We've had a good talk with several coastal radiation-safety services, and they want a hybrid underwater glider: one that soars up and down on its wings for days, but has a propeller for when the current is against it. They survey harbours and shelf water for lost sources and leaks. Each has a small boat, a davit and a couple of technicians with hand tools. I reckon on ten a year. Each should cost us about €50,000 to build, bought parts included.

It works down to 150 m in sea water. I want 0.3 m/s gliding, 1 m/s under power and ten days of gliding on a charge. Their deck chargers are for 25.2 V packs, and total draw mustn't pass 200 W. It carries their gamma spectrometer: a detector 76 mm across and 340 long, and an analyser 76 by 210. The whole package, with housing, mounts and its own supply, weighs 16.5 kg. It must count for five days, and come off on deck without opening the vehicle. Ready to dive, the glider has to stay under 200 kg for the davit, under 3.2 m long for the van and under 1.9 m wide for the deck. Recovery is rough: allow 2.7 kN in each leg of a two-leg sling at 45 degrees, and 100 N when somebody fends it off by a wing tip. If everything aboard dies, it must still come up and tell us where it is.

We're a normal marine-instrument builder: machine shop, sheet-metal and welding bay, electronics bench, printers and a test tank. Outside we can get castings, composites, mouldings, spinnings, rubber, coatings and circuit boards. Get me a layout we can start building this year.

# The design

**What 150 m and a rough davit ask for**

I size the pressure parts for 2 MPa, the pressure at 200 m, which leaves a third over the working depth. The other hard cases are the sling snatch, the push on a wing tip and a dead vehicle at the bottom. Ten a year and €50,000 each rule out large moulds, so the shapes must come from bar, tube, sheet and printers.

**A hull in four short tubes**

The hull is 320 mm across, in 6061 aluminium. At 6 mm of wall the hoop stress is 2 × 160 / 6 = 53 MPa, far below the yield of 276. Buckling comes first in a thin hull, but even without its rib the longest tube would stand 2.6 × 69000 × (6/314)^2.5 / (460/314 − 0.06) = 6.4 MPa. One long tube would save three joints, but its middle is hard to bore thin. Each metre left at 11 mm would add π(154² − 149²) × 2.7 g/cm³, or 13 kg. Four tubes of 240 to 460 mm can be thinned from both ends. A thick rib stays in the middle of each, and in the aft tube it holds the side sockets' threads.

Three turned rings join the tubes, with two O-rings on each spigot. The end caps have 20 mm floors. Even as a simply supported disc of 135 mm radius, a cap sees 1.24 × 2 × (135/20)² = 113 MPa.

**Moving 2.45 litres against the sea**

A screw-driven piston facing the sea would be simple, but a 160 mm bore at 2 MPa needs 40 kN. Instead, a gear pump of 0.25 cm³ a turn pushes oil into a rubber bladder in the flooded nose. It needs 0.25 × 10⁻⁶ × 2 × 10⁶ / 2π = 0.08 N m, and the bought unit gives 0.3.

The oil comes from a 160 mm cylinder with a free piston. The charge is 3 mm short of the 125 mm stroke, so the bladder is empty before the piston reaches its plate, and a leaking valve can't load the reservoir with sea pressure. A check valve and a closed solenoid valve hold the oil without power.

**Steering with the battery**

Moving tail surfaces are the usual answer on a powered vehicle. At 0.3 m/s the water gives 46 Pa, so 0.03 m² of fin makes about 1 N, or 1 N m at a metre. Holding 35 degrees of pitch against 15 mm between the centres of weight and buoyancy takes about 14 N m. So the fins are fixed, and the battery moves inside the dry hull.

- **Pitch.** About 31 kg slides ±75 mm on a 40 mm square tube. At 45 degrees it needs 215 N plus some 55 N of friction. The worm motor and Tr16 × 4 screw give 500 N. Two angular contact bearings take the thrust both ways. Even with all that weight at the middle of its 832 mm, the tube would see only about 10 MPa.
- **Roll.** Six modules weigh 19.2 kg and sit 24 mm off centre, so they need at most 19.2 × 9.81 × 0.0242 = 4.6 N m. A worm motor and 4:1 gears give 13 N m over ±90 degrees. The two thin bearings are rated at 18.3 kN each.

Both worms lock themselves, so holding an attitude costs nothing. The modules hold 3.6 kWh.

**A propeller without a shaft seal**

A rotating seal would rub all the time and leak in the end. I use a magnetic coupling through a titanium can, 1.5 mm thick, which sees 2 × 21 / 1.5 = 28 MPa round its wall and 1.24 × 2 × (19.5/3)² = 105 MPa in its flat end, against a yield of 275. Aluminium would conduct better and so waste more power in eddy currents. The 80 W geared motor gives 1.7 N m at 375 rpm, and the propeller should take 1.4. I expect the coupling to slip at 3 to 4 N m. The shaft runs wet in ceramic bearings.

**Skins, wings and the price**

Composite fairings would be light, but at ten a year their moulds never pay back. The nose shell and tail cone are spun from 5052 sheet, and the fins, mast and blades are printed in ASA. The wings are routed from phenolic sheet to 8 mm thick. A 100 N push at the tip has a lever of 655 mm to the wing's rail. Counting only the 107 mm of chord at full thickness, that gives 57 MPa. Cotton-based laminate breaks at about 100 when dry, and at less when soaked. Aluminium wings of the same thickness would weigh twice as much.

**Hanging things outside without drilling the hull**

Three pairs of stainless half bands, lined with rubber strips, clamp a top rail and a keel to the hull. The wing rails screw to the aft two pairs. The alternative, screws straight into the tubes, would have to pass right through the 6 mm wall to hold, and each would be a possible leak.

A sling snatch is hard on the bands' lugs. Each front upper lug takes about 0.9 kN upward, but the strap leaves it at only 13 degrees from level, so it must pull 4 kN. Bare 4 mm lugs would bend at about 375 MPa, while annealed 316 yields at 205, and even a still lift would give about 170 MPa. So a 15 mm aluminium bar lies over every lug, with its rounded edge in the bend. The strap pulls round that edge, and the bar takes the bending. One M10 screw holds bar and lug to the rail or keel. Bars and screws add 0.3 kg in water, which comes off the trim weights in the test tank.

The spectrometer rides in its own 114.3 mm tube under the keel, with a 500 Wh battery. It comes off with one plug and four M4 bolts. A peg in the keel stops it sliding or turning.

**Coming home dead**

Two stainless weights lie in the keel's flanks, each held by a burn-wire bolt. Springs throw them sideways, since the spectrometer lies right below. Each weighs 2.43 kg in water. With the bladder empty, 1.26 kg of buoyancy is missing, so 3.6 kg of lift remain. A separate timer with its own 70 Wh battery fires the bolts, flashes a strobe and alarms the satellite modem.

**Leads that slide, roll and pull out**

Two coiled cords cross the pitch slide. The battery lead rolls in a U inside a guard. The forward harness runs inside the square tube, clear of the turning battery. In the bow, two more coils let the buoyancy unit be drawn out before it is unplugged. The pump, motors, valves, bearings, sensors, cells and connectors are bought.

**Building and opening it**

The pitch drive goes into the first ring, then the battery carriage slides on, then tubes and rings follow going forward. The bow unit closes the front, and the aft tube and stern unit close the back. Fairings and propeller come next, then top rail, keel and spectrometer, bands, wings and weights. For service, the stern cap brings the electronics tray out with it. The power board takes ten leads, so each is labelled with its plug's name.

**Check against the brief**

- **150 m:** to be tested. The pressure parts are sized for 2 MPa, but each hull needs a pressure test.
- **Length and width:** met, at 2.82 m from nose eye to shaft end and 1.68 m, against 3.2 and 1.9.
- **Under 200 kg:** met, at an estimated 164 kg with its trim weights.
- **Spectrometer:** met, at 16.5 kg. At 2.9 W its 500 Wh last 172 hours, or seven days against five.
- **0.3 and 1 m/s:** to be tested.
- **Ten days:** to be tested. Pumping 2.45 L at 1.5 MPa every 1500 s, at 40 % efficiency, averages 6 W. With 3 W of electronics, that is 2.2 kWh of the 3.6. The return valve's 8 W while open and the steering motors' moves must still be added.
- **25.2 V and 200 W:** the voltage is met; the draw is to be tested. At working loads I expect about 155 W with everything moving. But thruster and pump at their full 4 A each would take 202 W, so the controller holds the two together to 6 A, or 151 W. With 30 W for the pitch and roll motors, 8 W for the valve and 3 W of electronics, that makes 192 W. Stalled, each of those two motors would take 63 W, so its bridge limits it to 0.7 A, or 18 W, and the total stays at 198 W. That leaves too little for errors and for topping up the reserve battery, so the joint limit must come down to 5 A, which makes 172 W.
- **Wing tip, 100 N:** to be tested. The wing itself passes on paper when dry, but not yet soaked, nor do the bands' bending and their grip through rubber. These must be worked out before release.
- **Sling snatch, 2.7 kN a leg:** to be tested. The eyes are rated at 300 kg. At the front upper lugs, the worst, the strap pulls 4 kN at 23 mm from the edge on which the lug bears, and the screw sits 8.5 mm from it. So the screw takes 4 × 23 / 8.5 = 10.8 kN; an M10 in A4-70 yields at 26 kN and breaks at 41. The bar takes (10.8 − 4) × 8.5 = 58 N m, or 100 MPa beside its hole; 6061 yields at 276 and breaks at 310. The lug keeps a plain pull of 65 MPa. All three hold twice the snatch without yielding and three times without breaking, the margin usual for lifting gear. The bar comes closest to breaking, but a solid section bends plastically to about 1.5 times its elastic limit. They must still be proof-loaded before the first lift, because a lug that gave way could drop 164 kg among the deck crew.
- **Dead recovery:** 3.6 kg of lift on paper; release and floating attitude to be tested in the tank, and the satellite report in open water.
- **€50,000:** not costed. Spun, printed and routed skins serve it. Quotes and our own hours must settle it, and the quoted lead times whether building can start this year.

design.py (build123d, millimetres) builds the pieces and their assembly, and ends with product, the parts list, where each made piece names the folder of its shop programs. Its other words: bodies: what moves as one, the first standing still; joins: how the copies of a body hold; joints: a tree, each at 0 in the pose drawn; holds_by: the pair that keeps a setting, or hand, or load; stops: copies that meet at the end of a range; couples: gears, screws, belts and cables; cables: drawn only; order: each copy with the way it comes from, and how far; show: about six seconds of the product at work; stands: false if it is held, hung or bolted down; yearly: how many are made in a year; spec: the ratings, loads, sizes and flows of such a product; drives: what moves each axis; tools: tool points with their payload; balances: it walks, flies, swims or balances; unit: two parts of one bought reducer or screw. Part 1 of 5:

FILE: design.py
"""Hybrid underwater glider: buoyancy engine, sliding and rolling battery, magnetically coupled thruster.

x runs forward along the hull from the aft edge of the painted tubes, +y is port; heights are measured from the hull's axis.
"""

import functools
import math
from typing import NamedTuple

from build123d import *


# ---------------------------------------------------------------- standards
PITCH = {3: 0.5, 4: 0.7, 5: 0.8, 6: 1.0, 8: 1.25, 10: 1.5}
CLEARANCE = {3: 3.4, 4: 4.5, 5: 5.5, 6: 6.6, 8: 9.0, 10: 11.0}
SOCKET_HEAD = {3: (5.5, 2.5), 4: (7, 3), 5: (8.5, 4), 6: (10, 5), 8: (13, 6), 10: (16, 8)}  # ISO 4762: head diameter, key
BUTTON_HEAD = {4: (7.6, 2.2, 2.5), 6: (10.5, 3.3, 4), 8: (14, 4.4, 5)}  # ISO 7380: diameter, height, key
SUNK_HEAD = {4: (8.96, 2.5), 5: (11.2, 3), 6: (13.44, 4)}  # ISO 10642: diameter, key
FORMING_HEAD = {4.8: (9.1, 4), 6.3: (12, 5.2)}  # pan head thread-forming screws: diameter, height
SUNK = 0.15  # countersunk heads lie this far under a curved skin
PORT_THREAD = (16, 1.5)  # penetrators, bulkhead sockets and valves, M16 x 1.5
OIL_THREAD = (9.728, 0.907)  # G1/8
VACUUM_THREAD = (11.11, 1.27)  # 7/16-20 UNF
PLUG_THREAD, STROBE_THREAD = (8, 1.0), (12, 1.0)  # M8 x 1, M12 x 1
SLIP, HUB_PLAY, PILOT_PLAY = 0.02, 0.03, 0.04  # on the diameter: metal hubs, the propeller's hub, the motor's pilot
WASHER_T, SMALL_WASHER_T = 1.6, 0.8  # ISO 7089: M6 and M8; M4
PIN_10, PIN_6, PIN_3 = 10, 6, 3  # holes for ISO 8740 grooved pins, whose ridges stand 0.15 to 0.3 over them
EDGE = 0.5  # lead-in chamfer
BREAK, SHEET_BREAK = 0.4, 0.2  # chamfers on the cut edges that a hand meets: machined pieces; bands and spun rims
RAMP = 1 / math.tan(math.radians(15))  # length of an O-ring's lead-in for each millimetre that it rises
FORWARD, AFT, PORT, STARBOARD, UP, DOWN = (1, 0, 0), (-1, 0, 0), (0, 1, 0), (0, -1, 0), (0, 0, 1), (0, 0, -1)

# ---------------------------------------------------------------- pressure hull
HULL_R, HULL_L, HULL_WALL = 160, 1500, 6
BANDS = (220, 640, 1060)  # the tubes part under the bands
SEAT_L, SEAT_R = 20, 156.6  # the end tubes run on under the fairings
AFT_END, FORE_END = -SEAT_L, HULL_L + SEAT_L
PIPE_OD, PIPE_ID = 330, 298  # extruded tube 330 x 16; its bore stays as a rib in the middle of each tube
RELIEF_L = 186  # depth of the thin wall from each end
SEAL_R, LAND_R, LAND_L, SPIGOT_L = 150, 151.25, 14, 43  # spigot 300 H8/e8, with room for the anodising, behind a screw land that the O-rings clear
SPIGOT_BORE_R = 135
HULL_GROOVE = (6.6, 4.25)  # width and depth, for an O-ring 283 x 5.3
HULL_GROOVES = (23, 34)  # groove centres from the seam
HULL_SCREW_X, HULL_SCREWS = 7, 12
FAIRING_SCREW_X, FAIRING_SCREWS = 10, 6
CAP_COLLAR, CAP_H, CAP_FLOOR, CAP_DOME_R, CAP_FLAT_R = 8, 68, 20, 145, 100  # dished end caps
CAP_INSIDE = CAP_H - CAP_FLOOR
BULKHEAD_R, BULKHEAD_T, BULKHEAD_SCREW_R = 146, 8, 140.5
SPOT_D, SPOT_FACE = 28, 0.7  # seat of a bulkhead socket's O-ring
SIDE_PORT_X = (AFT_END + BANDS[0]) / 2  # on the aft tube's rib
SIDE_PORTS, BOND_ANGLE = {"enable": 25, "deck": 3, "probe": -22, "pod": -45, "release": -62}, -77  # angles from port
SOCKET_STEM, SOCKET_H, BOOT_Z, BOOT_L = 14, 18, 31, 22  # wet-mate sockets, and where the lead leaves their angled plugs

# ---------------------------------------------------------------- fairings
NOSE_STRAIGHT, NOSE_ELLIPSE, NOSE_SEAM, NOSE_L = 80, 458, 370, 536
NOSE_WALL, NOSE_FLANGE_HOLE, NOSE_SCREW_R = 3, 196, 109  # flange
TIP_WALL, TIP_END, TIP_SOCKET = 8, 6, 22.25
TAIL_L, TAIL_TIP_R, TAIL_SEAM, TAIL_GAP = 700, 17, 165, 1.5
OGIVE_R = (TAIL_L**2 + (HULL_R - TAIL_TIP_R) ** 2) / (2 * (HULL_R - TAIL_TIP_R))
CONE_WALL, CONE_HOLE = 2, 23
COLLAR_L, COLLAR_BORE_R, CONE_SCREW_X = 190, 143, 178
FRAME_X, FRAME_T = 455, 16  # steady ring between thruster and cone
STROBE_X = 40  # behind the tail's root
VENT_D, NOSE_VENT_X, TAIL_VENT_X = 5, 40, 72  # air leaves the flooded fairings at their tops
FIN_X, FIN_ROOT_Y, FIN_TIP_Y = (-262, -248), 120, 285
FIN_ROOT, FIN_TIP = (108, 15), (74, 8)  # chord, thickness
FIN_BLEND = [(1, 116, 22), (3.5, 110, 17.8), (7, 105, 15.2), (11, 101, 13.4)]  # height over the skin, chord, thickness; its edge is blunt
FIN_SCREW_X = (236, 264)

# ---------------------------------------------------------------- bands, rails, wings, mast
BAND_W, BAND_T, BAND_BEND, BAND_FLAT = 26, 4, 4, 4
LINER_W, LINER_T, LINER_X, LINER_ROOM = 3, 1.5, 10, 1.2  # two rubber strips of 50 Shore A in each half band; their squeeze keeps its grip when cold and depth shrink the hull
BAND_SCREW_Z, BAND_HOLE, LUG_TOP = 174.5, 10.5, 184
LUG_BAR_T = 15  # a bar over each lug takes the bending when a sling snatches
RAIL_W, RAIL_H, CHANNEL_W, RAIL_RELIEF = 50, 25, 24, 1  # a shallow channel under the top rail and on top of the keel
RAIL_Z = math.sqrt(HULL_R**2 - (CHANNEL_W / 2) ** 2)  # both rails stand on the edges of their channel
TOP_RAIL = (192, 1120)
LIFTING_EYES, SPARE_EYES = (394, 1038), (236, 660, 1080)
MAST_X, MAST_CHORD, MAST_T, MAST_RAKE = 309, 128, 26, 14
MAST_H = 380  # top
MAST_LEAD_X, MAST_SCREW_X, ANTENNA = 319, (285, 353), (16, 350)  # antenna: diameter, length
ANTENNA_ANGLE, LEAD_GROOVE = 25, 10  # its lead leaves the rail by a square groove for a socket on the port side
KEEL, KEEL_W = (-100, 1090), 45  # shims fill the gap to the lower lugs, and are peeled until the liners are squeezed to their room
KEEL_STEP, KEEL_DEEP, KEEL_HEEL = 730, 46, (45, 12)  # the heel is raked: length, rise
ANODE_X, ANODE_Z, KEEL_BOND = 708, 188, (160, -25)  # a lead bonds the keel and its anodes to the hull
# A drop weight lies in each flank of the keel, aft of the centre of buoyancy; springs throw them out sideways, past the pod
# Together they weigh 4.9 kg in water: with the bladder empty and the battery right forward, antenna and strobe still stand clear of the sea.
WEIGHT_X, WEIGHT_L, WEIGHT_T, WEIGHT_CORNER, WEIGHT_PLAY, KEEL_WEB = 482, 276, 30, 14, 4, 14
WEIGHT_H = KEEL_DEEP - RAIL_RELIEF
WEIGHT_DOWEL, DOWEL_L, WEIGHT_SPRING_X, SPRING_POCKET = 100, 30, 55, 22
RELEASE_X, RELEASE_HEAD, RELEASE_L, RELEASE_POCKET, RELEASE_SEAT = 14, (18, 8), 30, (20, 9), 17  # each release bolt goes through the keel's web, its head keyed in a pocket, and takes its nut from outside
RELEASE_CLIP = (275, -34)  # it holds both leads to the keel's port side
WING_RAIL, WING_RAIL_Y, WING_RAIL_W, WING_RAIL_H = (201, 659), 160.5, 24, 25
WING_SLOT, WING_SLOT_D = (255, 624), 20
WING_FOOT_W, WING_FOOT_H, WING_FOOT_Y, WING_FOOT_BLEND, WING_RAIL_SCREW_Z = 22, 60, 172, 5, 22  # the rail's feet lie along the bands
WING_ROOT_Y, WING_SPAN, WING_T = 165, 1680, 8
WING_DROOP, WING_PLAY = 2, 0.2
WING_ROOT, WING_TIP, WING_CORNER = (444, 616), (360, 510), 6  # trailing and leading edge
WING_NOSE, WING_TAIL = (24, 2.4), (40, 1.2)  # width of the shaped edge, and its land
WING_BOLT_X, WING_BOLT_Y = (480, 590), 175
WING_SPARE_X = (315, 370, 425, 535)  # for setting the wing further aft

# ---------------------------------------------------------------- spectrometer pod
POD_Z, POD_R, POD_WALL = -280, 57.15, 6.02  # drawn tube of the 4 inch pipe size
POD_TUBE, POD_CAP_L, POD_END_L = (165, 1120), 137, 85
POD_CAP_R, POD_END_R = 51, 42
POD_SEAL_R, POD_LAND_R, POD_SPIGOT, POD_SCREW_X, POD_GROOVES = 51.5, 52.75, 38, 8, (22.5, 30)  # both mouths are bored like the hull's
POD_PORTS = {"socket": (25, 49), "vent": (55, 44)}  # on the port side of the pod's end: behind its seam, and the seat's distance from the axis
POD_GROOVE, POD_BEVEL = (4.7, 2.7), 4  # for a 3.5 cord; for the welds
POD_UNIT_R, POD_UNITS, POD_SEAT, POD_END_SEAT, POD_SHOULDER_R = 38, (400, 210, 340), 15, 16, 30  # battery, analyser, detector
POD_PAD_T, POD_PAD_ROOM = 8, 5.5  # a foam pad at each end of each unit; the six take up 4 either way in the length of tube and units
POD_WEB, POD_LEAD_W, POD_NOTCH = 36, 10, (39, 45)  # room for plugs between the units; the data lead's way past the battery, and its notch in the pod's end: centre, depth
UNIT_SOCKET, DATA_SOCKET_Y = (12, 8), -16  # diameter and height
CLAMP_X, CLAMP_R, CLAMP_W, CLAMP_GAP = (320, 996), 70, 26, 2
CLAMP_EAR, CLAMP_SCREW_Y, CLAMP_SEAT, CLAMP_NOTCH = 71.5, 66, 10, 12  # a through bolt at each side, its head and nut in notches
POD_LINER, POD_LINER_X, POD_LINER_ROOM, POD_LINER_ANGLE = (5, 2), 10, 1.7, 85  # rubber strips of 50 Shore A, 5 x 2, stuck to the pod; they take up the acetal's 0.1 of growth in 20 K
PEG_X, PEG_L, PEG_PLAY, PEG_SEAT = 150, 50, 0.5, 11  # a peg in the keel stands in the pod's end, and stops it sliding or turning
SADDLE_TOP, SADDLE_SCREW_Y, SADDLE_GRIP = -POD_Z - RAIL_Z - KEEL_DEEP, 13, 8
AXIS_Z = CLAMP_R - POD_Z  # the pod's clamps touch the floor

# ---------------------------------------------------------------- propeller
PROP_X, PROP_R, PROP_ANGLE, PROP_PITCH = -716, 170, 35, 240
HUB_R, HUB_L, HUB_NECK_R, TANG_T, TANG_W, TANG_ROOT = 20, 26, 10, 10, 20, 8
BLADE_PINS = [(13.5, -5.5), (13.5, 5.5)]
BLADE_ROWS = [(19, 17, 9), (32, 22, 8.5), (60, 33, 7), (95, 39, 5.5), (130, 35, 4.2), (155, 24, 3.2), (PROP_R, 11, 2.4)]  # radius, chord, thickness

# ---------------------------------------------------------------- pitch slide
AFT_BULKHEAD_X, FORE_BULKHEAD_X = BANDS[0] + SPIGOT_L, BANDS[2] + SPIGOT_L
GUIDE_X = AFT_BULKHEAD_X + BULKHEAD_T
GUIDE_L, GUIDE_W, GUIDE_WALL, GUIDE_CORNER, GUIDE_Z = FORE_BULKHEAD_X - GUIDE_X, 40, 4, 6, -11
GROMMET_HOLE = 22
GUIDE_BOLT_X, GUIDE_LEAD_X = 12, 55  # from the rail's ends
PITCH_TRAVEL, SCREW_Z, SCREW_D, SCREW_LEAD, SCREW_L = 75, 28, 16, 4, 238
BLOCK_L, BLOCK_W, BLOCK_Z, BLOCK_SCREWS = 40, 88, (-49, 50), [(-32, 40), (32, 40), (0, -40)]
BUFFER_L, BUFFER_Y, LIMIT_GAP = 30, 31, 2
SMALL_BEARING = (10, 26, 8)  # 7000 and 6000
PAD_T, PAD_SCREW_R, NUT_D, NUT_SCREW_Y = 25, 45, 24, 18
PAD_X = GUIDE_X + BLOCK_L + BUFFER_L + PITCH_TRAVEL
STANDOFF_L, PITCH_PLATE_T, PITCH_STANDOFFS = 30, 4, [(-28, 28), (30, -1), (30, 57)]
PITCH_MOTOR_X = AFT_BULKHEAD_X - STANDOFF_L - PITCH_PLATE_T
WORM_SCREWS = [(y, z) for y in (-13, 35) for z in (-15, 15)]  # 58 x 40 worm gear motor, from its shaft
WIRE_AT, WIRE_SCREW, WIRE_HOLE = (-55, 30), 22, 10  # the hole passes the draw-wire's eye
CONNECTOR_Z, CONNECTOR_Y, CONNECTOR_T, CONNECTOR_SCREWS, COAX_R = 88, 18, 3, (41, 13), 128
LIMIT_RETURN = (-CONNECTOR_Y, 59)  # the fore limit switch's lead comes back through the bulkhead to its socket
TRIM_T, TRIM_SCREWS = 12, [(-32, 0), (32, 0)]
TRIM_Y, NOSE_TRIM_Z, TRIM_STACKS = 96, 50, {"fore": 1, "nose": 7}  # level and neutral in sea water; the fore pair comes off for coastal water

# ---------------------------------------------------------------- roll drive and battery
ROLL_RANGE, ROLL_PLATE_T = 90, 6
SLEEVE_X = PAD_X + PAD_T + ROLL_PLATE_T
SLEEVE_L, SLEEVE_R, SLEEVE_BORE_R = FORE_BULKHEAD_X - (PAD_X - GUIDE_X) - PAD_T - SLEEVE_X, 55, 40
ROLL_BEARING = (100, 125, 13)
MODULE_R, MODULE_L, MODULE_PITCH_R, MODULE_POCKET, POCKET_PLAY = 35, 422, 92, 4, 0.25
MODULE_PLAY, CUSHION_R, CUSHION_BORE_R, CUSHION_T, CUSHION_SEAT, LEAD_HOLE = 1, 26, 5, 5, 2.5, 14  # a foam pad at each end of a module is squeezed from 5 to 3.5
MODULE_ANGLES, ROD_ANGLES, ROD_R = [270 + 47 * (k - 2.5) for k in range(6)], (223, 317, 60, 120), 119
MODULE_X = SLEEVE_X + 38
CRADLE_R, CRADLE_WEB, CRADLE_HUB_R, CRADLE_HUB, CRADLE_PILOT_R = 130, 10, 75, 24, 62
CRADLE_LEAD_Z, COMBINER_SCREWS = 116, [(-47, 86), (47, 86)]
GEAR_MODULE, WHEEL_TEETH, PINION_TEETH, GEAR_W, BACKLASH = 2, 80, 20, 12, 0.15
WHEEL_X, WHEEL_SCREW_R = MODULE_X + MODULE_POCKET - CRADLE_HUB - GEAR_W, 69
PINION_ANGLE, PINION_TURN, PINION_HUB, READER_ANGLE = 234, 207, 10.5, 306
PINION_AT = tuple(GEAR_MODULE * (WHEEL_TEETH + PINION_TEETH) / 2 * f(math.radians(PINION_ANGLE)) for f in (math.cos, math.sin))
CORD_D, CORD_R, CORD_TURNS, CORD_TAIL = 6.5, 20, 5, 30  # two coiled cords span the slide, always a little stretched
CORDS = {"signal": ((74, 68), 0, 45), "power": ((-74, 68), 125, 0)}  # axis, and the angles at which the coil starts on the carriage and ends on the bulkhead
CLIP_T, CLIP_REACH = 1.2, 11.5  # P-clips at both ends of each cord, and on the cradle
DUCT_R, DUCT_WALL, DUCT_BACK, DUCT_DEPTH, DUCT_LIFT = 132, 3, 4, 13, 18  # the battery lead rolls in a U between the encoder ring and the guard's wall
DUCT_ARC, DUCT_SLOT, DUCT_POST_R, DUCT_BUSH = (-25, 200), (75, 88), 100, (24, 108)  # angles from port; the grommet's hole in the cradle and its angle
STOP_D, ENCODER_R, ENCODER_W, READER_R, READER_SCREW = 6, 85, 10, 96, 11

# ---------------------------------------------------------------- buoyancy engine
FRONT_FLOOR_X, FRONT_FACE_X = FORE_END + CAP_INSIDE, FORE_END + CAP_H
POST_D, POST_L, FRAME_R, GUARD_POST_R, END_PLATE_R, END_PLATE_T = 12, 180, 93, 92, 102, 6
MANIFOLD, MANIFOLD_SCREWS = (45, 136, 80), (61, 33)  # thickness, width, height
VALVE_Y, VALVE_Z, SIDE_GALLERY, NOSE_GALLERY, OIL_WAY = 45, 17, 19, 36, 5
VALVE_STEP, VALVE_DRILL, VALVE_BORE = SIDE_GALLERY + 5, 10.8, 11  # the O-ring on a valve's nose seals in a bore reamed H7
VALVE_MOUTH, VALVE_LEAD_ANGLE = 12.5, 30  # that ring's lead-in
PUMP_L, PUMP_SCREW = 35, 20
TANK_R, TANK_OD, TANK_STROKE, HEAD_T, HEAD_SPIGOT = 80, 170, 125, 12, 12  # 2.5 litres
HEAD_GROOVE_X, TANK_MOUTH = 6.5, 1.1
OIL_MARGIN = 3  # the charge of oil is 2.45 litres: the bladder is empty while the piston stands this far off its plate, so the sea never loads the reservoir
HEAD_X = FRONT_FLOOR_X - POST_L - HEAD_T
TANK_X, PISTON_L, PISTON_CROWN = HEAD_X - POST_L, POST_L - HEAD_SPIGOT - TANK_STROKE, 14
PISTON_X, PISTON_MAGNET_X, BLEED_AT = TANK_X + TANK_STROKE / 2, 12, (0, 68)
BLADDER_R, BLADDER_FLANGE_R, BLADDER_WALL, BLADDER_H, BLADDER_FLOOR = 76, 86, 2, 118, 50
OIL_CHANNEL = (25, 3, 2)  # length, width, depth: it leads past the floor of the empty bladder to the port
PORT_RING_SEAT = (12, 1.5)  # for an O-ring 8 x 2
RING_T, GUARD_R, GUARD_WALL, GUARD_SEAT = 10, 80, 3, 3
NOSE_PLATE_X, NOSE_PLATE_T = FRONT_FACE_X + RING_T + POST_L, 8
STRUT_X = NOSE_PLATE_X + NOSE_PLATE_T
NOSE_STRUT_L = HULL_L + NOSE_L - TIP_END - STRUT_X
BOW_COIL, BOW_TURNS, BOW_CLIP_ANGLE, TANK_PLATE_FLAT = (27, 118), 12, 69, 88  # two coiled cords lie over the reservoir, and its plate is cut away to slide under them
ALTIMETER_PORT, ALTIMETER_SEAT, ALTIMETER_Z, BRACKET_SCREWS = (0, -121), 53, -76, [(-16, -40), (16, -40)]
ALTIMETER, ALTIMETER_TILT, ALTIMETER_WINDOW, BRACKET_REACH = (30, 64), 25, 38, 28  # diameter and length; tilted forward by the angle of a dive, it then looks straight down
BOW_ANODE_AT = (46, -55)

# ---------------------------------------------------------------- thruster; its pieces are drawn with +x pointing aft
AFT_FLOOR_X, AFT_FACE_X = AFT_END - CAP_INSIDE, AFT_END - CAP_H
STRUT_D, STRUT_L, STRUT_R = 16, 285, 54
LID_T, LID_R, HOUSING_R, HOUSING_BORE_R, HOUSING_L, HOUSING_SCREW_R = 10, 64, 43, 35, 211, 39
HOUSING_X = AFT_FACE_X - STRUT_L - LID_T
MOTOR_ROOM, MOTOR_WALL, MOTOR_SCREW_R, GEARBOX_L, GEAR_MOTOR_L = 135, 6, 17.5, 56, 111
SMALL_GROOVE, SMALL_SPIGOT, SMALL_MOUTH = (3.3, 1.9), 10, 0.85  # for a 2.5 cord
BARRIER_FLANGE, BARRIER_R, BARRIER_WALL, BARRIER_END, BARRIER_L = 5, 21, 1.5, 3, 46
CARRIER_FLANGE, CARRIER_L, CARRIER_PILOT = 8, 81, 4
CARRIER_X = HOUSING_X - HOUSING_L - BARRIER_FLANGE
OUTER_HUB_X, OUTER_HUB_BOSS, OUTER_HUB_L = HOUSING_X - MOTOR_ROOM - 4, 19, 59
MAGNET_L, OUTER_MAGNET, INNER_MAGNET = 25, (44, 56), (25, 35)  # bore, outside
CAN_R, CAN_BORE_R, CAN_END, CAN_MOUTH, POTTING = 18.5, 17.6, 1, 0.4, 0.1  # the wet magnet is potted in epoxy in a can, which runs 1 clear of the barrier
CAN_FLANGE, CAN_GROOVE = 7, (2, 1.17)  # the hub's flange shuts the can, with an O-ring 32 x 1.5
MAGNET_X = OUTER_HUB_X - OUTER_HUB_L + MAGNET_L + 1
SHAFT_X, SHAFT_THREAD, DRIVE_PIN_X = MAGNET_X - 10, 14, (-590, -684)

# ---------------------------------------------------------------- electronics
AFT_PORT_R = 78
AFT_PORTS = {"vent": 30, "depth": 60, "strobe": 90, "vacuum": 120, "thruster": 210}  # angles from port
TRAY_Z, TRAY_T, TRAY_BEND, TRAY_L, TRAY_W, TRAY_NECK = -10, 3, 4, 235, 214, 120
TRAY_FOOT, TRAY_LIP, TRAY_LIP_X, TRAY_SCREWS = 38, 22, 50, [(y, -36) for y in (-50, -18, 18, 50)]
BOARD_T, BOARD_LIFT, BOARD_MARGIN = 1.6, 8, 4
MAIN_BOARD, RELEASE_BOARD, LEAK_BOARD = (120, 100), (52, 64), (34, 36)
BOARD_AT = {"power": (50, 54), "controller": (50, -54), "release": (140, 70)}
MODULES = {  # centre on the tray, size, screw spacing, and the side of the tray that carries it
    "modem": ((140, -66), (44, 60, 18), (0, 36), 1),
    "compass": ((140, 6), (34, 34, 14), (0, 23), 1),
    "reserve": ((50, 0), (90, 70, 45), (0, 41), -1),
    "pump driver": ((50, 77), (60, 44, 18), (36, 0), -1),
    "thruster driver": ((50, -77), (60, 44, 18), (36, 0), -1),
}
PLUGS = {  # where the leads meet each board, from its centre
    "power": {
        "battery": (50, 28), "roll": (50, 6), "pitch": (50, -12), "enable": (-50, 30), "pump": (-50, 10), "thruster": (-50, -10), "link": (0, -42),
        "deck": (33, 18), "pod": (-34, 40), "reserve": (44, -43),
    },
    "controller": {
        "link": (0, 42), "release": (52, 33), "compass": (52, 18), "modem": (52, 2), "encoder": (52, -16), "slide": (52, -33), "limit": (36, -43), "bow": (0, -42),
        "depth": (-52, 34), "probe": (-52, 20), "leak": (-52, 6), "pod": (-52, -8), "drivers": (-52, -27), "deck": (-32, 43),
    },
    "release": {"watch": (-21, -2), "reserve": (-19.5, 14), "modem": (-21, -16), "strobe": (19.5, -12), "wire": (19.5, 7), "enable": (3, 26)},
    "leak": {"signal": (0, 12)},
}
LEAK_SCREW_Y, LEAK_SCREW_Z, LEAK_BOARD_Z = 12, -139.5, -127


# ================================================================ helpers
class Drilled(NamedTuple):
    """One hole: where it starts, its direction, its drill or finished diameter, and its depth."""

    at: tuple
    along: tuple
    d: float
    depth: float
    kind: str = "drill"  # or "ream", "bore", or "flat" for a flat floor
    through: bool = False
    tap: float = 0
    pitch: float = 0
    tap_depth: float = 0
    sink: float = 0


class Round(float):
    """A corner radius in an outline; a plain number there is a chamfer."""


def directed(spots, along):
    return [(spot, along) for spot in spots] if along else spots


def plain(d, depth, spots, along=None, kind="drill", through=True, sink=0):
    return [Drilled(tuple(at), tuple(way), d, depth, kind, through, sink=sink) for at, way in directed(spots, along)]


def clear(size, depth, spots, along=None, sunk=False):
    return plain(CLEARANCE[size], depth, spots, along, sink=SUNK_HEAD[size][0] + 2 * SUNK if sunk else 0)


def open_holes(d, depth, spots, along=None):
    """Holes that no screw covers have their mouths broken."""
    return plain(d, depth, spots, along, sink=d + 2 * BREAK)


def recess(d, depth, spots, along=None):
    return plain(d, depth, spots, along, "flat", through=False)


def tapped(thread, depth, spots, along=None, through=False):
    size, pitch = thread if isinstance(thread, tuple) else (thread, PITCH[thread])
    core = round((size - pitch) * 20) / 20
    return [Drilled(tuple(at), tuple(way), core, depth if through else depth + 2.5 * pitch, "drill", through, size, pitch, depth) for at, way in directed(spots, along)]


def pilot_holes(size, depth, spots, along=None):
    """For a thread-forming screw in a printed piece."""
    return plain(round(0.85 * size, 1), depth, spots, along, through=False)


def polar(r, angle):
    """(y, z) at an angle from port toward the top."""
    return r * math.cos(math.radians(angle)), r * math.sin(math.radians(angle))


def circle(r, count, first=0):
    return [polar(r, first + 360 * k / count) for k in range(count)]


def across(x, spots):
    return [(x, y, z) for y, z in spots]


def radial(x, r, count, first=0):
    """Places and inward directions round the x axis."""
    return [((x, r * y, r * z), (0, -y, -z)) for y, z in circle(1, count, first)]


def corners(a, b):
    return [(-a, -b), (a, -b), (a, b), (-a, b)]


def outline(points, plane=Plane.XY):
    """A closed sketch through (u, v); a third entry chamfers or rounds that corner."""
    with BuildSketch() as sketch:
        with BuildLine():
            Polyline(*[p[:2] for p in points], close=True)
        make_face()
        for u, v, size in (p for p in points if len(p) == 3):
            corner = sketch.vertices().sort_by_distance((u, v, 0))[0]
            fillet(corner, float(size)) if isinstance(size, Round) else chamfer(corner, size)
    return plane * sketch.sketch


def groove(x, r, size):
    """The four corners of an O-ring groove, for an outline that runs toward +x."""
    width, depth = size
    return [(x - width / 2, r), (x - width / 2, r - depth), (x + width / 2, r - depth), (x + width / 2, r)]


@functools.cache
def cutter(d, depth, kind, through, tap, tap_depth, sink):
    """What a hole removes, down from z = 0."""
    r, end = d / 2, depth + (1 if through else 0)
    if tap:
        wall = [(tap / 2, 1), (tap / 2, -end)] if through else [(tap / 2, 1), (tap / 2, -tap_depth), (r, -tap_depth), (r, -end)]
    else:
        wall = [(sink / 2 + 1, 1), (r, r - sink / 2), (r, -end)] if sink else [(r, 1), (r, -end)]
    point = 0 if through or kind in ("flat", "bore") else r / math.tan(math.radians(59))
    return Solid.revolve(Face(Wire.make_polygon([(*polar(u, 40), v) for u, v in [(0, 1), *wall, (0, -end - point)]])), 360, Axis.Z)


def facing(at, along):
    """The place of a screw or cutter whose shank points that way."""
    return Location(Plane(origin=at, z_dir=-Vector(along)))


def drill(holes):
    """Cuts the holes out of the part being built, those of one size together."""
    for size in dict.fromkeys(h[2:] for h in holes):
        add([facing(h.at, h.along) * cutter(h.d, h.depth, h.kind, h.through, h.tap, h.tap_depth, h.sink) for h in holes if h[2:] == size], mode=Mode.SUBTRACT)


def foil(chord, thickness, plane):
    """A symmetric four-digit section about its mid chord, nose toward +x, with a blunt trailing edge."""
    half = lambda s: 5 * thickness * (0.2969 * math.sqrt(s) - 0.126 * s - 0.3516 * s**2 + 0.2843 * s**3 - 0.1036 * s**4) + 0.6 * s
    side = [(chord * (0.5 - s), half(s)) for s in (0.012, 0.05, 0.12, 0.22, 0.35, 0.5, 0.7, 0.85, 1)]
    with BuildSketch() as sketch:
        with BuildLine():
            Spline(*side[::-1], (chord / 2, 0), *[(u, -v) for u, v in side])
            Line((side[-1][0], -side[-1][1]), side[-1])
        make_face()
    return plane * sketch.sketch


# ================================================================ pressure hull
def tube_holes(length, aft_seat=False, fore_seat=False):
    holes = []
    for end, way, seat in ((0, 1, aft_seat), (length, -1, fore_seat)):
        r = SEAT_R if seat else HULL_R
        holes += clear(5, r - LAND_R, radial(end + way * HULL_SCREW_X, r, HULL_SCREWS, 15), sunk=True)
        if seat:
            holes += tapped(4, r - LAND_R, radial(end + way * FAIRING_SCREW_X, r, FAIRING_SCREWS), through=True)
    return holes


AFT_TUBE_L, MID_TUBE_L, FORE_TUBE_L = BANDS[0] - AFT_END, BANDS[1] - BANDS[0], FORE_END - BANDS[2]
AFT_TUBE_HOLES = tube_holes(AFT_TUBE_L, aft_seat=True)
MIDDLE_TUBE_HOLES = tube_holes(MID_TUBE_L)
FORE_TUBE_HOLES = tube_holes(FORE_TUBE_L, fore_seat=True)


def hull_port(x, angle, wall):
    """A spot face and a thread through the wall, for a bulkhead socket."""
    inward = (0, *polar(-1, angle))
    return recess(SPOT_D, SPOT_FACE, [(x, *polar(HULL_R, angle))], inward) + tapped(PORT_THREAD, wall, [(x, *polar(HULL_R - SPOT_FACE, angle))], inward, through=True)


MAST_PORT = hull_port(MAST_LEAD_X - BANDS[0], ANTENNA_ANGLE, HULL_WALL)
SIDE_PORT_HOLES = {name: hull_port(SIDE_PORT_X - AFT_END, angle, HULL_R - PIPE_ID / 2) for name, angle in SIDE_PORTS.items()}
HULL_BOND_HOLE = tapped(4, 6.3, [(SIDE_PORT_X - AFT_END, *polar(HULL_R, BOND_ANGLE))], (0, *polar(-1, BOND_ANGLE)))


def hull_relief(length):
    """Corners of the recess that thins the wall between a seal's bore and the rib."""
    thin, reach = HULL_R - HULL_WALL, min(RELIEF_L, length / 2 - 10)
    return [(SPIGOT_L + 3, SEAL_R), (SPIGOT_L + 14, thin), (reach - 5, thin), (reach, PIPE_ID / 2)]


def hull_tube(length, holes, aft_seat=False, fore_seat=False):
    bore = [(0, LAND_R, EDGE), (LAND_L, LAND_R), (LAND_L + RAMP * (LAND_R - SEAL_R), SEAL_R), *hull_relief(length)]
    skin = lambda seat: [(SEAT_L, HULL_R), (SEAT_L, SEAT_R), (0, SEAT_R, EDGE)] if seat else [(0, HULL_R)]
    far = lambda points: [(length - x, *rest) for x, *rest in points[::-1]]
    with BuildPart() as tube:
        revolve(outline(bore + far(bore) + far(skin(fore_seat)) + skin(aft_seat)), Axis.X)
        drill(holes)
    return tube.part


def make_aft_tube(holes=AFT_TUBE_HOLES + HULL_BOND_HOLE + sum(SIDE_PORT_HOLES.values(), [])):
    return hull_tube(AFT_TUBE_L, holes, aft_seat=True)


def make_mast_tube(holes=MIDDLE_TUBE_HOLES + MAST_PORT):
    return hull_tube(MID_TUBE_L, holes)


def make_middle_tube(holes=MIDDLE_TUBE_HOLES):
    return hull_tube(MID_TUBE_L, holes)


def make_fore_tube(holes=FORE_TUBE_HOLES):
    return hull_tube(FORE_TUBE_L, holes, fore_seat=True)


SPIGOT_R, SPIGOT_LAND_R = SEAL_R - 0.08, LAND_R - 0.1
SPIGOT_LINE = [(LAND_L - 0.5, SPIGOT_LAND_R), (LAND_L - 0.5, SPIGOT_R), *(p for x in HULL_GROOVES for p in groove(x, SPIGOT_R, HULL_GROOVE)), (SPIGOT_L - 3, SPIGOT_R), (SPIGOT_L, SPIGOT_R - 0.8), (SPIGOT_L, SPIGOT_BORE_R, EDGE)]
SPIGOT_LINE_BACK = [(-x, *rest) for x, *rest in SPIGOT_LINE[::-1]]
SPIGOT_HOLES = tapped(5, 8.5, radial(-HULL_SCREW_X, SPIGOT_LAND_R, HULL_SCREWS, 15))
BULKHEAD_SCREWS = circle(BULKHEAD_SCREW_R, 6)
RING_HOLES = SPIGOT_HOLES + tapped(5, 8.5, radial(HULL_SCREW_X, SPIGOT_LAND_R, HULL_SCREWS, 15)) + tapped(5, 10, across(SPIGOT_L, BULKHEAD_SCREWS), AFT)


def make_joining_ring(holes=RING_HOLES):
    with BuildPart() as ring:
        revolve(outline(SPIGOT_LINE_BACK + SPIGOT_LINE), Axis.X)
        drill(holes)
    return ring.part


def aft_port(name):
    """Where a port of the aft cap lies, in the cap's own coordinates; the cap faces aft."""
    y, z = polar(AFT_PORT_R, AFT_PORTS[name])
    return CAP_H, -y, z


CAP_THREAD = 11.5  # blind threads stop short of the dry side
CAP_HOLES = SPIGOT_HOLES + tapped(3, 8, across(-SPIGOT_L, [(-LEAK_SCREW_Y, LEAK_SCREW_Z), (LEAK_SCREW_Y, LEAK_SCREW_Z)]), FORWARD)
ALTIMETER_HOLES = recess(34, CAP_H - ALTIMETER_SEAT, across(CAP_H, [ALTIMETER_PORT]), AFT) + tapped(PORT_THREAD, 22, across(ALTIMETER_SEAT, [ALTIMETER_PORT]), AFT, through=True)
FRONT_CAP_HOLES = (
    CAP_HOLES + ALTIMETER_HOLES
    + tapped(6, CAP_THREAD, across(CAP_H, circle(GUARD_POST_R, 12)), AFT)
    + tapped(6, CAP_THREAD, across(CAP_INSIDE, circle(FRAME_R, 4, 45) + corners(*MANIFOLD_SCREWS)), FORWARD)
    + plain(OIL_WAY, CAP_FLOOR, [(CAP_H, VALVE_Y, 0)], AFT)
)
AFT_CAP_HOLES = (
    CAP_HOLES
    + tapped(PORT_THREAD, CAP_FLOOR, [aft_port(name) for name in AFT_PORTS if name != "vacuum"], AFT, through=True)
    + tapped(VACUUM_THREAD, CAP_FLOOR, [aft_port("vacuum")], AFT, through=True)
    + tapped(6, CAP_THREAD, across(CAP_H, circle(STRUT_R, 4, 45)), AFT)
    + tapped(5, 10, [(CAP_H, 0, 0)], AFT)
    + tapped(5, 10.5, across(CAP_INSIDE, TRAY_SCREWS), FORWARD)
)


def end_cap(holes):
    rim = SEAT_R - 0.3
    outside = [(0, SPIGOT_LAND_R), (0, rim), (CAP_COLLAR, rim, 1), (CAP_COLLAR, CAP_DOME_R), (CAP_H, CAP_DOME_R, Round(CAP_DOME_R - CAP_FLAT_R)), (CAP_H, 0)]
    with BuildPart() as cap:
        revolve(outline([*SPIGOT_LINE_BACK, *outside, (CAP_INSIDE, 0), (CAP_INSIDE, SPIGOT_BORE_R, Round(SPIGOT_BORE_R - CAP_FLAT_R))]), Axis.X)
        drill(holes)
    return cap.part


def make_front_cap(holes=FRONT_CAP_HOLES):
    length, width, depth = OIL_CHANNEL
    with BuildPart() as cap:
        add(end_cap(holes))
        with BuildSketch(Plane.YZ.offset(CAP_H)):
            with Locations((VALVE_Y + length / 2, 0)):
                SlotCenterToCenter(length, width)
        extrude(amount=-depth, mode=Mode.SUBTRACT)
    return cap.part


def make_aft_cap(holes=AFT_CAP_HOLES):
    return end_cap(holes)


# ================================================================ fairings
def nose_r(x, wall=0):
    return (HULL_R - wall) * math.sqrt(1 - (max(x - NOSE_STRAIGHT, 0) / (NOSE_ELLIPSE - wall)) ** 2)


def nose_curve(start, end, wall=0):
    """Points on the nose's ellipse, closer together toward its tip."""
    first, last = (math.asin((x - NOSE_STRAIGHT) / (NOSE_ELLIPSE - wall)) for x in (start, end))
    stations = [NOSE_STRAIGHT + (NOSE_ELLIPSE - wall) * math.sin(first + (last - first) * k / 16) for k in range(17)]
    return [(x, nose_r(x, wall)) for x in stations]


def on_nose(x, angle):
    """A place on the nose's skin and the inward normal there."""
    slope = nose_r(x + 0.5) - nose_r(x - 0.5)
    return (x, *polar(nose_r(x), angle)), tuple(Vector(slope, *polar(-1, angle)).normalized())


def tail_r(x, wall=0):
    """Radius at x behind the tail's root."""
    return math.sqrt((OGIVE_R - wall) ** 2 - x**2) - OGIVE_R + HULL_R


def on_tail(x, angle, wall=0):
    """A place x behind the tail's root, or wall under it, and the inward normal there."""
    lean = math.asin(x / OGIVE_R)
    inward = Vector(math.sin(lean), *polar(-math.cos(lean), angle))
    return tuple(Vector(-x, *polar(tail_r(x), angle)) + inward * wall), tuple(inward)


BEAM = Vector(DOWN).rotate(Axis.Y, -ALTIMETER_TILT)
ALTIMETER_ARM = Vector(BRACKET_REACH, 0, 0).rotate(Axis.Y, -ALTIMETER_TILT)
ALTIMETER_ROOT = Vector(STRUT_X - HULL_L, 0, ALTIMETER_Z) + ALTIMETER_ARM  # from the nose's root
WINDOW_HOLE = plain(ALTIMETER_WINDOW, 15, [ALTIMETER_ROOT + BEAM * (ALTIMETER[1] + 15)], -BEAM)  # in line with the altimeter's beam
NOSE_SCREW_HOLES = clear(4, NOSE_WALL, radial(SEAT_L - FAIRING_SCREW_X, HULL_R, FAIRING_SCREWS), sunk=True)
TIP_SCREW_HOLES = clear(4, NOSE_WALL, across(NOSE_SEAM - NOSE_WALL, circle(NOSE_SCREW_R, 4, 45)), FORWARD)
NOSE_FLOOD_HOLES = open_holes(12, NOSE_WALL, [on_nose(x, angle) for x in (60, 200) for angle in (40, 270)])
NOSE_HOLES = NOSE_SCREW_HOLES + TIP_SCREW_HOLES + NOSE_FLOOD_HOLES + WINDOW_HOLE + open_holes(VENT_D, NOSE_WALL, [on_nose(NOSE_VENT_X, 90)])


def nose_shell(wall):
    """Half section of the nose fairing's solid, wall under its skin."""
    front = NOSE_SEAM - wall
    with BuildSketch() as sketch:
        with BuildLine():
            Polyline((front, nose_r(front, wall)), (front, 0), (0, 0), (0, HULL_R - wall), (NOSE_STRAIGHT, HULL_R - wall))
            Spline(*nose_curve(NOSE_STRAIGHT, front, wall))
        make_face()
        fillet(sketch.vertices().sort_by_distance((front, nose_r(front, wall), 0))[0], NOSE_WALL + 1 - wall)
    return sketch.sketch


def make_nose_fairing(holes=NOSE_HOLES):
    with BuildPart() as nose:
        revolve(nose_shell(0), Axis.X)
        revolve(nose_shell(NOSE_WALL), Axis.X, mode=Mode.SUBTRACT)
        chamfer(nose.faces().sort_by(Axis.X)[0].edges(), SHEET_BREAK)
        with BuildSketch(Plane.YZ):
            Circle(NOSE_FLANGE_HOLE / 2)
        extrude(amount=NOSE_L, mode=Mode.SUBTRACT)
        drill(holes)
        skin = nose.faces().sort_by_distance(WINDOW_HOLE[0].at)[0]
        chamfer(skin.inner_wires().sort_by_distance(WINDOW_HOLE[0].at)[0].edges(), SHEET_BREAK)  # the window's edge
    return nose.part


TIP_HOLES = tapped(4, 15, across(NOSE_SEAM, circle(NOSE_SCREW_R, 4, 45)), FORWARD)
TIP_FLOOR, TIP_SEAT = NOSE_L - 26, NOSE_L - TIP_END


def make_nose_tip(holes=TIP_HOLES):
    """A hollow cap; the eye bolt draws it onto the strut in its socket."""
    hollow = nose_curve(NOSE_SEAM + 50, TIP_FLOOR, TIP_WALL)
    mouth, socket, bolt = hollow[0][1], TIP_SOCKET / 2, CLEARANCE[10] / 2
    with BuildPart() as tip:
        with BuildSketch():
            with BuildLine():
                Spline(*nose_curve(NOSE_SEAM, NOSE_L))
                Polyline((NOSE_L, nose_r(NOSE_L)), (NOSE_L, bolt), (TIP_SEAT, bolt), (TIP_SEAT, socket), (TIP_FLOOR, socket), hollow[-1])
                Spline(*hollow)
                Polyline(hollow[0], (NOSE_SEAM, mouth), (NOSE_SEAM, nose_r(NOSE_SEAM)))
            make_face()
        revolve(axis=Axis.X)
        drill(holes)
    return tip.part


COLLAR_SCREW_HOLES = clear(4, HULL_R - SEAT_R, radial(FAIRING_SCREW_X - SEAT_L, HULL_R, FAIRING_SCREWS), sunk=True)
CONE_FIT = CONE_WALL + 0.4
STROBE_HOLE = tapped(STROBE_THREAD, 5, [on_tail(STROBE_X, 90)], through=True)
COLLAR_HOLES = (
    COLLAR_SCREW_HOLES + STROBE_HOLE
    + tapped(4, 7, [on_tail(CONE_SCREW_X, 60 * k, CONE_FIT) for k in range(FAIRING_SCREWS)], through=True)
    + open_holes(VENT_D, 5, [on_tail(TAIL_VENT_X, 90)])
    + open_holes(12, 5, [on_tail(125, angle) for angle in (40, 250, 290)])  # flood holes
)


def make_tail_collar(holes=COLLAR_HOLES):
    seat, lap = HULL_R - NOSE_WALL, SEAT_L + CAP_COLLAR + 2
    skin = [(-x, tail_r(x)) for x in (BREAK + (TAIL_SEAM - 2 * BREAK) * k / 8 for k in range(9))]
    with BuildPart() as collar:
        with BuildSketch():
            with BuildLine():
                Spline(*skin)
                Polyline(
                    skin[-1], (-TAIL_SEAM, tail_r(TAIL_SEAM) - BREAK), (-TAIL_SEAM, tail_r(TAIL_SEAM, CONE_FIT)), (-COLLAR_L, tail_r(COLLAR_L, CONE_FIT)), (-COLLAR_L, COLLAR_BORE_R),
                    (5 - TAIL_SEAM, COLLAR_BORE_R), (15 - TAIL_SEAM, tail_r(TAIL_SEAM - 15, 4)), (-lap - 10, tail_r(lap + 10, 4)), (-lap, seat), (-EDGE, seat), (0, seat + EDGE), (0, HULL_R - BREAK), skin[0],
                )
            make_face()
            chamfer(vertices().group_by(Axis.X)[0], BREAK)
        revolve(axis=Axis.X)
        drill(holes)
    return collar.part


CONE_SCREW_HOLES = clear(4, CONE_WALL, [on_tail(CONE_SCREW_X, 60 * k) for k in range(FAIRING_SCREWS)])
FRAME_SCREW_HOLES = clear(4, CONE_WALL, [on_tail(FRAME_X, angle) for angle in (0, 180)])
CONE_HOLES = (
    CONE_SCREW_HOLES + FRAME_SCREW_HOLES
    + clear(5, CONE_WALL, [on_tail(x, angle) for x in FIN_SCREW_X for angle in (0, 180)])
    + plain(12, CONE_WALL + 1, [on_tail(x, 270) for x in (380, 560)])  # drains
)


def tail_shell(wall):
    """Half section of the tail cone's solid, wall under its skin."""
    mouth, tip = TAIL_SEAM + TAIL_GAP, TAIL_L - wall
    with BuildSketch() as sketch:
        with BuildLine():
            RadiusArc((-mouth, tail_r(mouth, wall)), (-tip, tail_r(tip, wall)), wall - OGIVE_R)
            Polyline((-tip, tail_r(tip, wall)), (-tip, 0), (-mouth, 0), (-mouth, tail_r(mouth, wall)))
        make_face()
        fillet(sketch.vertices().sort_by_distance((-tip, tail_r(tip, wall), 0))[0], CONE_WALL + 2 - wall)
    return sketch.sketch


def make_tail_cone(holes=CONE_HOLES):
    with BuildPart() as cone:
        with BuildSketch():
            add(tail_shell(0))
            add(tail_shell(CONE_WALL), mode=Mode.SUBTRACT)
            chamfer(vertices().group_by(Axis.X)[-1], SHEET_BREAK)
        revolve(axis=Axis.X)
        with BuildSketch(Plane.YZ):
            Circle(CONE_HOLE / 2)
        extrude(amount=-TAIL_L, mode=Mode.SUBTRACT)
        drill(holes)
    return cone.part


FIN_SEATS = [(at, tuple(-Vector(inward))) for at, inward in (on_tail(x, 0) for x in FIN_SCREW_X)]


def make_fin():
    with BuildPart() as fin:
        loft([foil(*size, Plane.XZ.offset(-y).shift_origin((x, y, 0))) for size, x, y in zip((FIN_ROOT, FIN_TIP), FIN_X, (FIN_ROOT_Y, FIN_TIP_Y))])
        root, inward = on_tail(-FIN_X[0] - 2, 0)
        skin = Plane(root, x_dir=(-inward[1], inward[0], 0), z_dir=inward)
        blend = [foil(chord, thickness, skin.offset(-height)) for height, chord, thickness in FIN_BLEND]
        loft(blend)
        extrude(blend[0], 5, dir=inward)
        revolve(Plane.XZ * tail_shell(0), Axis.X, mode=Mode.SUBTRACT)
        drill(pilot_holes(4.8, 25, FIN_SEATS))
    return fin.part


# ================================================================ bands, rails, wings, mast
BAND_R = HULL_R + LINER_ROOM
BAND_TURN = BAND_R + BAND_T + BAND_BEND  # from the hull's axis to the centre of a lug's bend
BAND_ANGLE = math.degrees(math.acos((RAIL_W / 2 + BAND_T + BAND_BEND) / math.hypot(BAND_TURN, BAND_FLAT)) - math.atan2(BAND_FLAT, BAND_TURN))
LUG_ROOT = BAND_TURN * math.sin(math.radians(BAND_ANGLE)) + BAND_FLAT * math.cos(math.radians(BAND_ANGLE))
LUG_HOLES = plain(BAND_HOLE, BAND_T, [(0, RAIL_W / 2 + BAND_T, z) for z in (BAND_SCREW_Z, -BAND_SCREW_Z)], STARBOARD)
WING_SCREW_Y = math.sqrt((BAND_R + BAND_T) ** 2 - WING_RAIL_SCREW_Z**2)  # where the rail's screws meet the band
WING_BAND_HOLES = tapped(5, BAND_T + 0.5, [Vector(0, WING_SCREW_Y, z).rotate(Axis.X, -WING_DROOP) for z in (WING_RAIL_SCREW_Z, -WING_RAIL_SCREW_Z)], (0, *polar(-1, -WING_DROOP)), through=True)
LINER_ANGLE = 77


def half_band(holes):
    """The port half of a band, with a lug at each end."""
    with BuildPart() as band:
        with BuildSketch(Plane.YZ):
            with BuildLine():
                for r, bend in ((BAND_R, BAND_BEND + BAND_T), (BAND_R + BAND_T, BAND_BEND)):
                    hoop = CenterArc((0, 0), r, 0, BAND_ANGLE)
                    flat = PolarLine(hoop @ 1, BAND_FLAT, BAND_ANGLE + 90)
                    lug = JernArc(flat @ 1, flat % 1, bend, -BAND_ANGLE)
                    Line(lug @ 1, ((lug @ 1).X, LUG_TOP))
                Line((RAIL_W / 2, LUG_TOP), (RAIL_W / 2 + BAND_T, LUG_TOP))
                mirror(about=Plane.XZ)
            make_face()
        extrude(amount=BAND_W / 2, both=True)
        ends = band.edges().filter_by(Axis.Y).group_by(Axis.Z)
        fillet(ends[0] + ends[-1], 4)
        chamfer([edge for edge in band.faces().filter_by(Axis.X).edges() if edge.length > LUG_TOP], SHEET_BREAK)
        drill(holes)
    return band.part


def make_wing_band():
    return half_band(LUG_HOLES + WING_BAND_HOLES)


def make_front_band():
    return half_band(LUG_HOLES)


LUG_BAR_HOLE = plain(BAND_HOLE, LUG_BAR_T, [(0, RAIL_W / 2 + BAND_T + LUG_BAR_T, BAND_SCREW_Z)], STARBOARD)
SHIM_HOLE = plain(BAND_HOLE, (RAIL_W - KEEL_W) / 2, [(0, RAIL_W / 2, BAND_SCREW_Z)], STARBOARD)


def make_lug_bar():
    """It lies over a lug, and the strap pulls round its rounded edge; drawn where it stands on the upper lug."""
    face, foot = RAIL_W / 2 + BAND_T, LUG_ROOT - BAND_BEND
    with BuildPart() as bar:
        extrude(outline([(face, foot, Round(BAND_BEND + 0.5)), (face + LUG_BAR_T, foot), (face + LUG_BAR_T, LUG_TOP), (face, LUG_TOP)], Plane.YZ), BAND_W / 2, both=True)
        fillet(bar.edges().filter_by(Axis.Y).group_by(Axis.Z)[-1], 4)
        chamfer(bar.faces().sort_by(Axis.Y)[-1].edges(), BREAK)
        drill(LUG_BAR_HOLE)
    return bar.part


def make_band_shim():
    """As large as the flat of a lug, so that the lug bears on its whole length."""
    with BuildPart() as shim:
        with BuildSketch(Plane.XZ.offset(-RAIL_W / 2)):
            with Locations((0, (LUG_ROOT + LUG_TOP) / 2)):
                RectangleRounded(BAND_W, LUG_TOP - LUG_ROOT, 4)
        extrude(amount=(RAIL_W - KEEL_W) / 2)
        drill(SHIM_HOLE)
    return shim.part


def liner_strip(r, width, thickness, angle):
    """A rubber strip that reaches that angle each way from port."""
    with BuildPart() as liner:
        with BuildSketch(Plane.YZ):
            with BuildLine():
                inner, outer = (CenterArc((0, 0), radius, -angle, 2 * angle) for radius in (r, r + thickness))
                Line(inner @ 0, outer @ 0)
                Line(inner @ 1, outer @ 1)
            make_face()
        extrude(amount=width / 2, both=True)
    return liner.part


def make_band_liner():
    return liner_strip(BAND_R - LINER_T, LINER_W, LINER_T, LINER_ANGLE)

MAST_SCREW_SEAT = 15  # rail left above the heads of the mast's screws
MAST_SCREW_HOLES = clear(6, MAST_SCREW_SEAT, [(x, 0, RAIL_H - MAST_SCREW_SEAT) for x in MAST_SCREW_X], UP)
EYE_HOLES = tapped(8, RAIL_H - RAIL_RELIEF, [(x, 0, RAIL_H) for x in LIFTING_EYES + SPARE_EYES], DOWN, through=True)
TOP_RAIL_HOLES = (
    EYE_HOLES + MAST_SCREW_HOLES
    + recess(13, RAIL_H - MAST_SCREW_SEAT - RAIL_RELIEF, [(x, 0, RAIL_RELIEF) for x in MAST_SCREW_X], UP)
    + recess(30, 12, [(MAST_LEAD_X + 2, 0, 0)], UP) + plain(22, RAIL_H - 12, [(MAST_LEAD_X + 2, 0, 12)], UP)  # the antenna goes up through these
    + tapped(10, RAIL_W, [(x, RAIL_W / 2, BAND_SCREW_Z - RAIL_Z) for x in BANDS], STARBOARD, through=True)
)


def make_top_rail(holes=TOP_RAIL_HOLES):
    aft, fore = TOP_RAIL
    with BuildPart() as rail:
        with BuildSketch():
            with Locations(((aft + fore - RAIL_W / 2) / 2, 0)):
                Rectangle(fore - aft - RAIL_W / 2, RAIL_W)
            with Locations((fore - RAIL_W / 2, 0)):
                Circle(RAIL_W / 2)
            fillet(vertices().group_by(Axis.X)[0], 6)
        extrude(amount=RAIL_H)
        chamfer(rail.faces().filter_by(Axis.Z).edges(), BREAK)
        with BuildSketch():
            with Locations(((aft + fore) / 2, 0)):
                Rectangle(fore - aft + 2, CHANNEL_W)
        extrude(amount=RAIL_RELIEF, mode=Mode.SUBTRACT)
        with Locations((MAST_LEAD_X, 0, 0)):
            Box(LEAD_GROOVE, RAIL_W, LEAD_GROOVE, align=(Align.CENTER, Align.MIN, Align.MIN), mode=Mode.SUBTRACT)
        drill(holes)
    return rail.part


MAST_LEAN = Vector(-math.sin(math.radians(MAST_RAKE)), 0, math.cos(math.radians(MAST_RAKE)))
MAST_PILOTS = pilot_holes(6.3, 37, [(x - MAST_X, 0, 0) for x in MAST_SCREW_X], UP)


def make_mast():
    level = lambda z, shift=0: Plane(MAST_LEAN * (z / MAST_LEAN.Z) + Vector(shift, 0, 0))
    with BuildPart() as mast:
        sections = [foil(MAST_CHORD, MAST_T, level(0)), foil(MAST_CHORD, MAST_T, level(MAST_H - 14)), foil(MAST_CHORD - 6, MAST_T - 5, level(MAST_H - 5)), foil(MAST_CHORD - 20, MAST_T - 15, level(MAST_H))]
        loft(sections, ruled=True)
        r, deep = ANTENNA[0] / 2 + 0.15, ANTENNA[1] + 8
        well = Plane((MAST_LEAD_X - MAST_X, 0, 0), x_dir=MAST_LEAN, z_dir=PORT)
        revolve(outline([(-4, 0), (-4, r), (deep, r), (deep + 2 * r, 0)], well), Axis(well.origin, MAST_LEAN), mode=Mode.SUBTRACT)  # the antenna's well ends in a point that prints without support
        drill(MAST_PILOTS)
    return mast.part


WEIGHT_Z = -RAIL_RELIEF - WEIGHT_H / 2
KEEL_WAIST = (WEIGHT_X - WEIGHT_L / 2 - WEIGHT_PLAY, WEIGHT_X + WEIGHT_L / 2 + WEIGHT_PLAY)
KEEL_BOND_HOLE = tapped(4, 8, [(KEEL_BOND[0], KEEL_W / 2, KEEL_BOND[1])], STARBOARD)
KEEL_HOLES = (
    tapped(10, KEEL_W, [(x, KEEL_W / 2, RAIL_Z - BAND_SCREW_Z) for x in BANDS], STARBOARD, through=True)
    + tapped(5, 11, [((ANODE_X, side * KEEL_W / 2, RAIL_Z - ANODE_Z), (0, -side, 0)) for side in (1, -1)])
    + tapped(6, 13.5, [(x, y, -deep) for x, deep in zip(CLAMP_X, (KEEL_DEEP, RAIL_H)) for y in (-SADDLE_SCREW_Y, SADDLE_SCREW_Y)], UP)
    + plain(PIN_6, KEEL_WEB, [(WEIGHT_X + x, KEEL_WEB / 2, WEIGHT_Z) for x in (-WEIGHT_DOWEL, WEIGHT_DOWEL)], STARBOARD, "ream")
    + plain(PIN_10, KEEL_DEEP - RAIL_RELIEF, [(PEG_X, 0, -KEEL_DEEP)], UP, "ream")
    + tapped(4, 8, [(RELEASE_CLIP[0], KEEL_W / 2, RELEASE_CLIP[1] + CLIP_REACH)], STARBOARD)
    + KEEL_BOND_HOLE
)


def make_keel(holes=KEEL_HOLES):
    (aft, fore), (heel, rise) = KEEL, KEEL_HEEL
    with BuildPart() as keel:
        side = [(aft, 0), (aft, rise - KEEL_DEEP, BREAK), (aft + heel, -KEEL_DEEP), (KEEL_STEP, -KEEL_DEEP, BREAK), (KEEL_STEP, -RAIL_H), (fore, -RAIL_H, BREAK), (fore, 0)]
        extrude(outline(side, Plane.XZ), KEEL_W / 2, both=True)
        with BuildSketch():
            with Locations((WEIGHT_X, (KEEL_WEB + KEEL_W) / 2), (WEIGHT_X, -(KEEL_WEB + KEEL_W) / 2)):
                Rectangle(KEEL_WAIST[1] - KEEL_WAIST[0], KEEL_W)
        extrude(amount=-KEEL_DEEP, mode=Mode.SUBTRACT)
        flanks = keel.faces().group_by(Axis.Y)
        chamfer((flanks[0] + flanks[-1]).edges(), BREAK)
        with BuildSketch():
            with Locations(((aft + fore) / 2, 0)):
                Rectangle(fore - aft, CHANNEL_W)
        extrude(amount=-RAIL_RELIEF, mode=Mode.SUBTRACT)
        for way in (1, -1):  # a bolt's head lies on the far side of the web from its weight
            for width, depth in (RELEASE_POCKET, (CLEARANCE[8], KEEL_WEB)):
                with BuildSketch(Plane.XZ.offset(way * KEEL_WEB / 2)):
                    with Locations((WEIGHT_X + way * RELEASE_X, WEIGHT_Z - KEEL_DEEP / 2)):
                        SlotCenterToCenter(KEEL_DEEP, width, rotation=90)
                extrude(amount=-way * depth, mode=Mode.SUBTRACT)
        drill(holes)
    return keel.part


SPRING_OD, SPRING_WIRE, SPRING_FREE = 18, 1.6, 42  # each presses with 50 N
SPRING_SPOTS, DOWEL_SPOTS = ([(-x, 0, 0), (x, 0, 0)] for x in (WEIGHT_SPRING_X, WEIGHT_DOWEL))
WEIGHT_HOLES = (
    clear(8, WEIGHT_T - RELEASE_SEAT, [(RELEASE_X, 0, 0)], PORT) + recess(22, RELEASE_SEAT, [(RELEASE_X, WEIGHT_T, 0)], STARBOARD)
    + plain(6.5, 11, DOWEL_SPOTS, PORT, through=False) + recess(SPRING_OD + 1, SPRING_POCKET, SPRING_SPOTS, PORT)
)


def make_drop_weight(holes=WEIGHT_HOLES):
    """y = 0 lies on the keel's web."""
    end, corner = WEIGHT_L / 2, Round(WEIGHT_CORNER)
    with BuildPart() as weight:
        extrude(outline([(-end, 0), (end, 0), (end, WEIGHT_T, corner), (-end, WEIGHT_T, corner)]), WEIGHT_H / 2, both=True)
        drill(holes)
    return weight.part


def make_weight_spring():
    with BuildPart() as spring:
        with BuildSketch():
            Circle(SPRING_OD / 2)
            Circle(SPRING_OD / 2 - SPRING_WIRE, mode=Mode.SUBTRACT)
        extrude(amount=SPRING_POCKET)
    return spring.part


WING_RAIL_FACE = WING_RAIL_Y + WING_RAIL_W
WING_RAIL_SCREW_HOLES = clear(5, WING_FOOT_Y - WING_SCREW_Y + 0.5, [(x, WING_FOOT_Y, z) for x in BANDS[:2] for z in (WING_RAIL_SCREW_Z, -WING_RAIL_SCREW_Z)], STARBOARD, sunk=True)
WING_BOLT_HOLES = [  # drilled through from above, then countersunk from below
    hole for side, depth in ((1, WING_RAIL_H), (-1, 2 * BREAK))
    for hole in open_holes(CLEARANCE[6], depth, [(x, WING_BOLT_Y, side * WING_RAIL_H / 2) for x in WING_BOLT_X + WING_SPARE_X], (0, 0, -side))
]
WING_RAIL_HOLES = WING_RAIL_SCREW_HOLES + WING_BOLT_HOLES
WING_SEAT_ROUND = 5
WING_SEATS = [(WING_RAIL[0] - WING_SEAT_ROUND, BANDS[0] + BAND_W / 2 + EDGE), (BANDS[1] - BAND_W / 2 - EDGE, WING_RAIL[1] + WING_SEAT_ROUND)]  # hollowed to the bands' radius
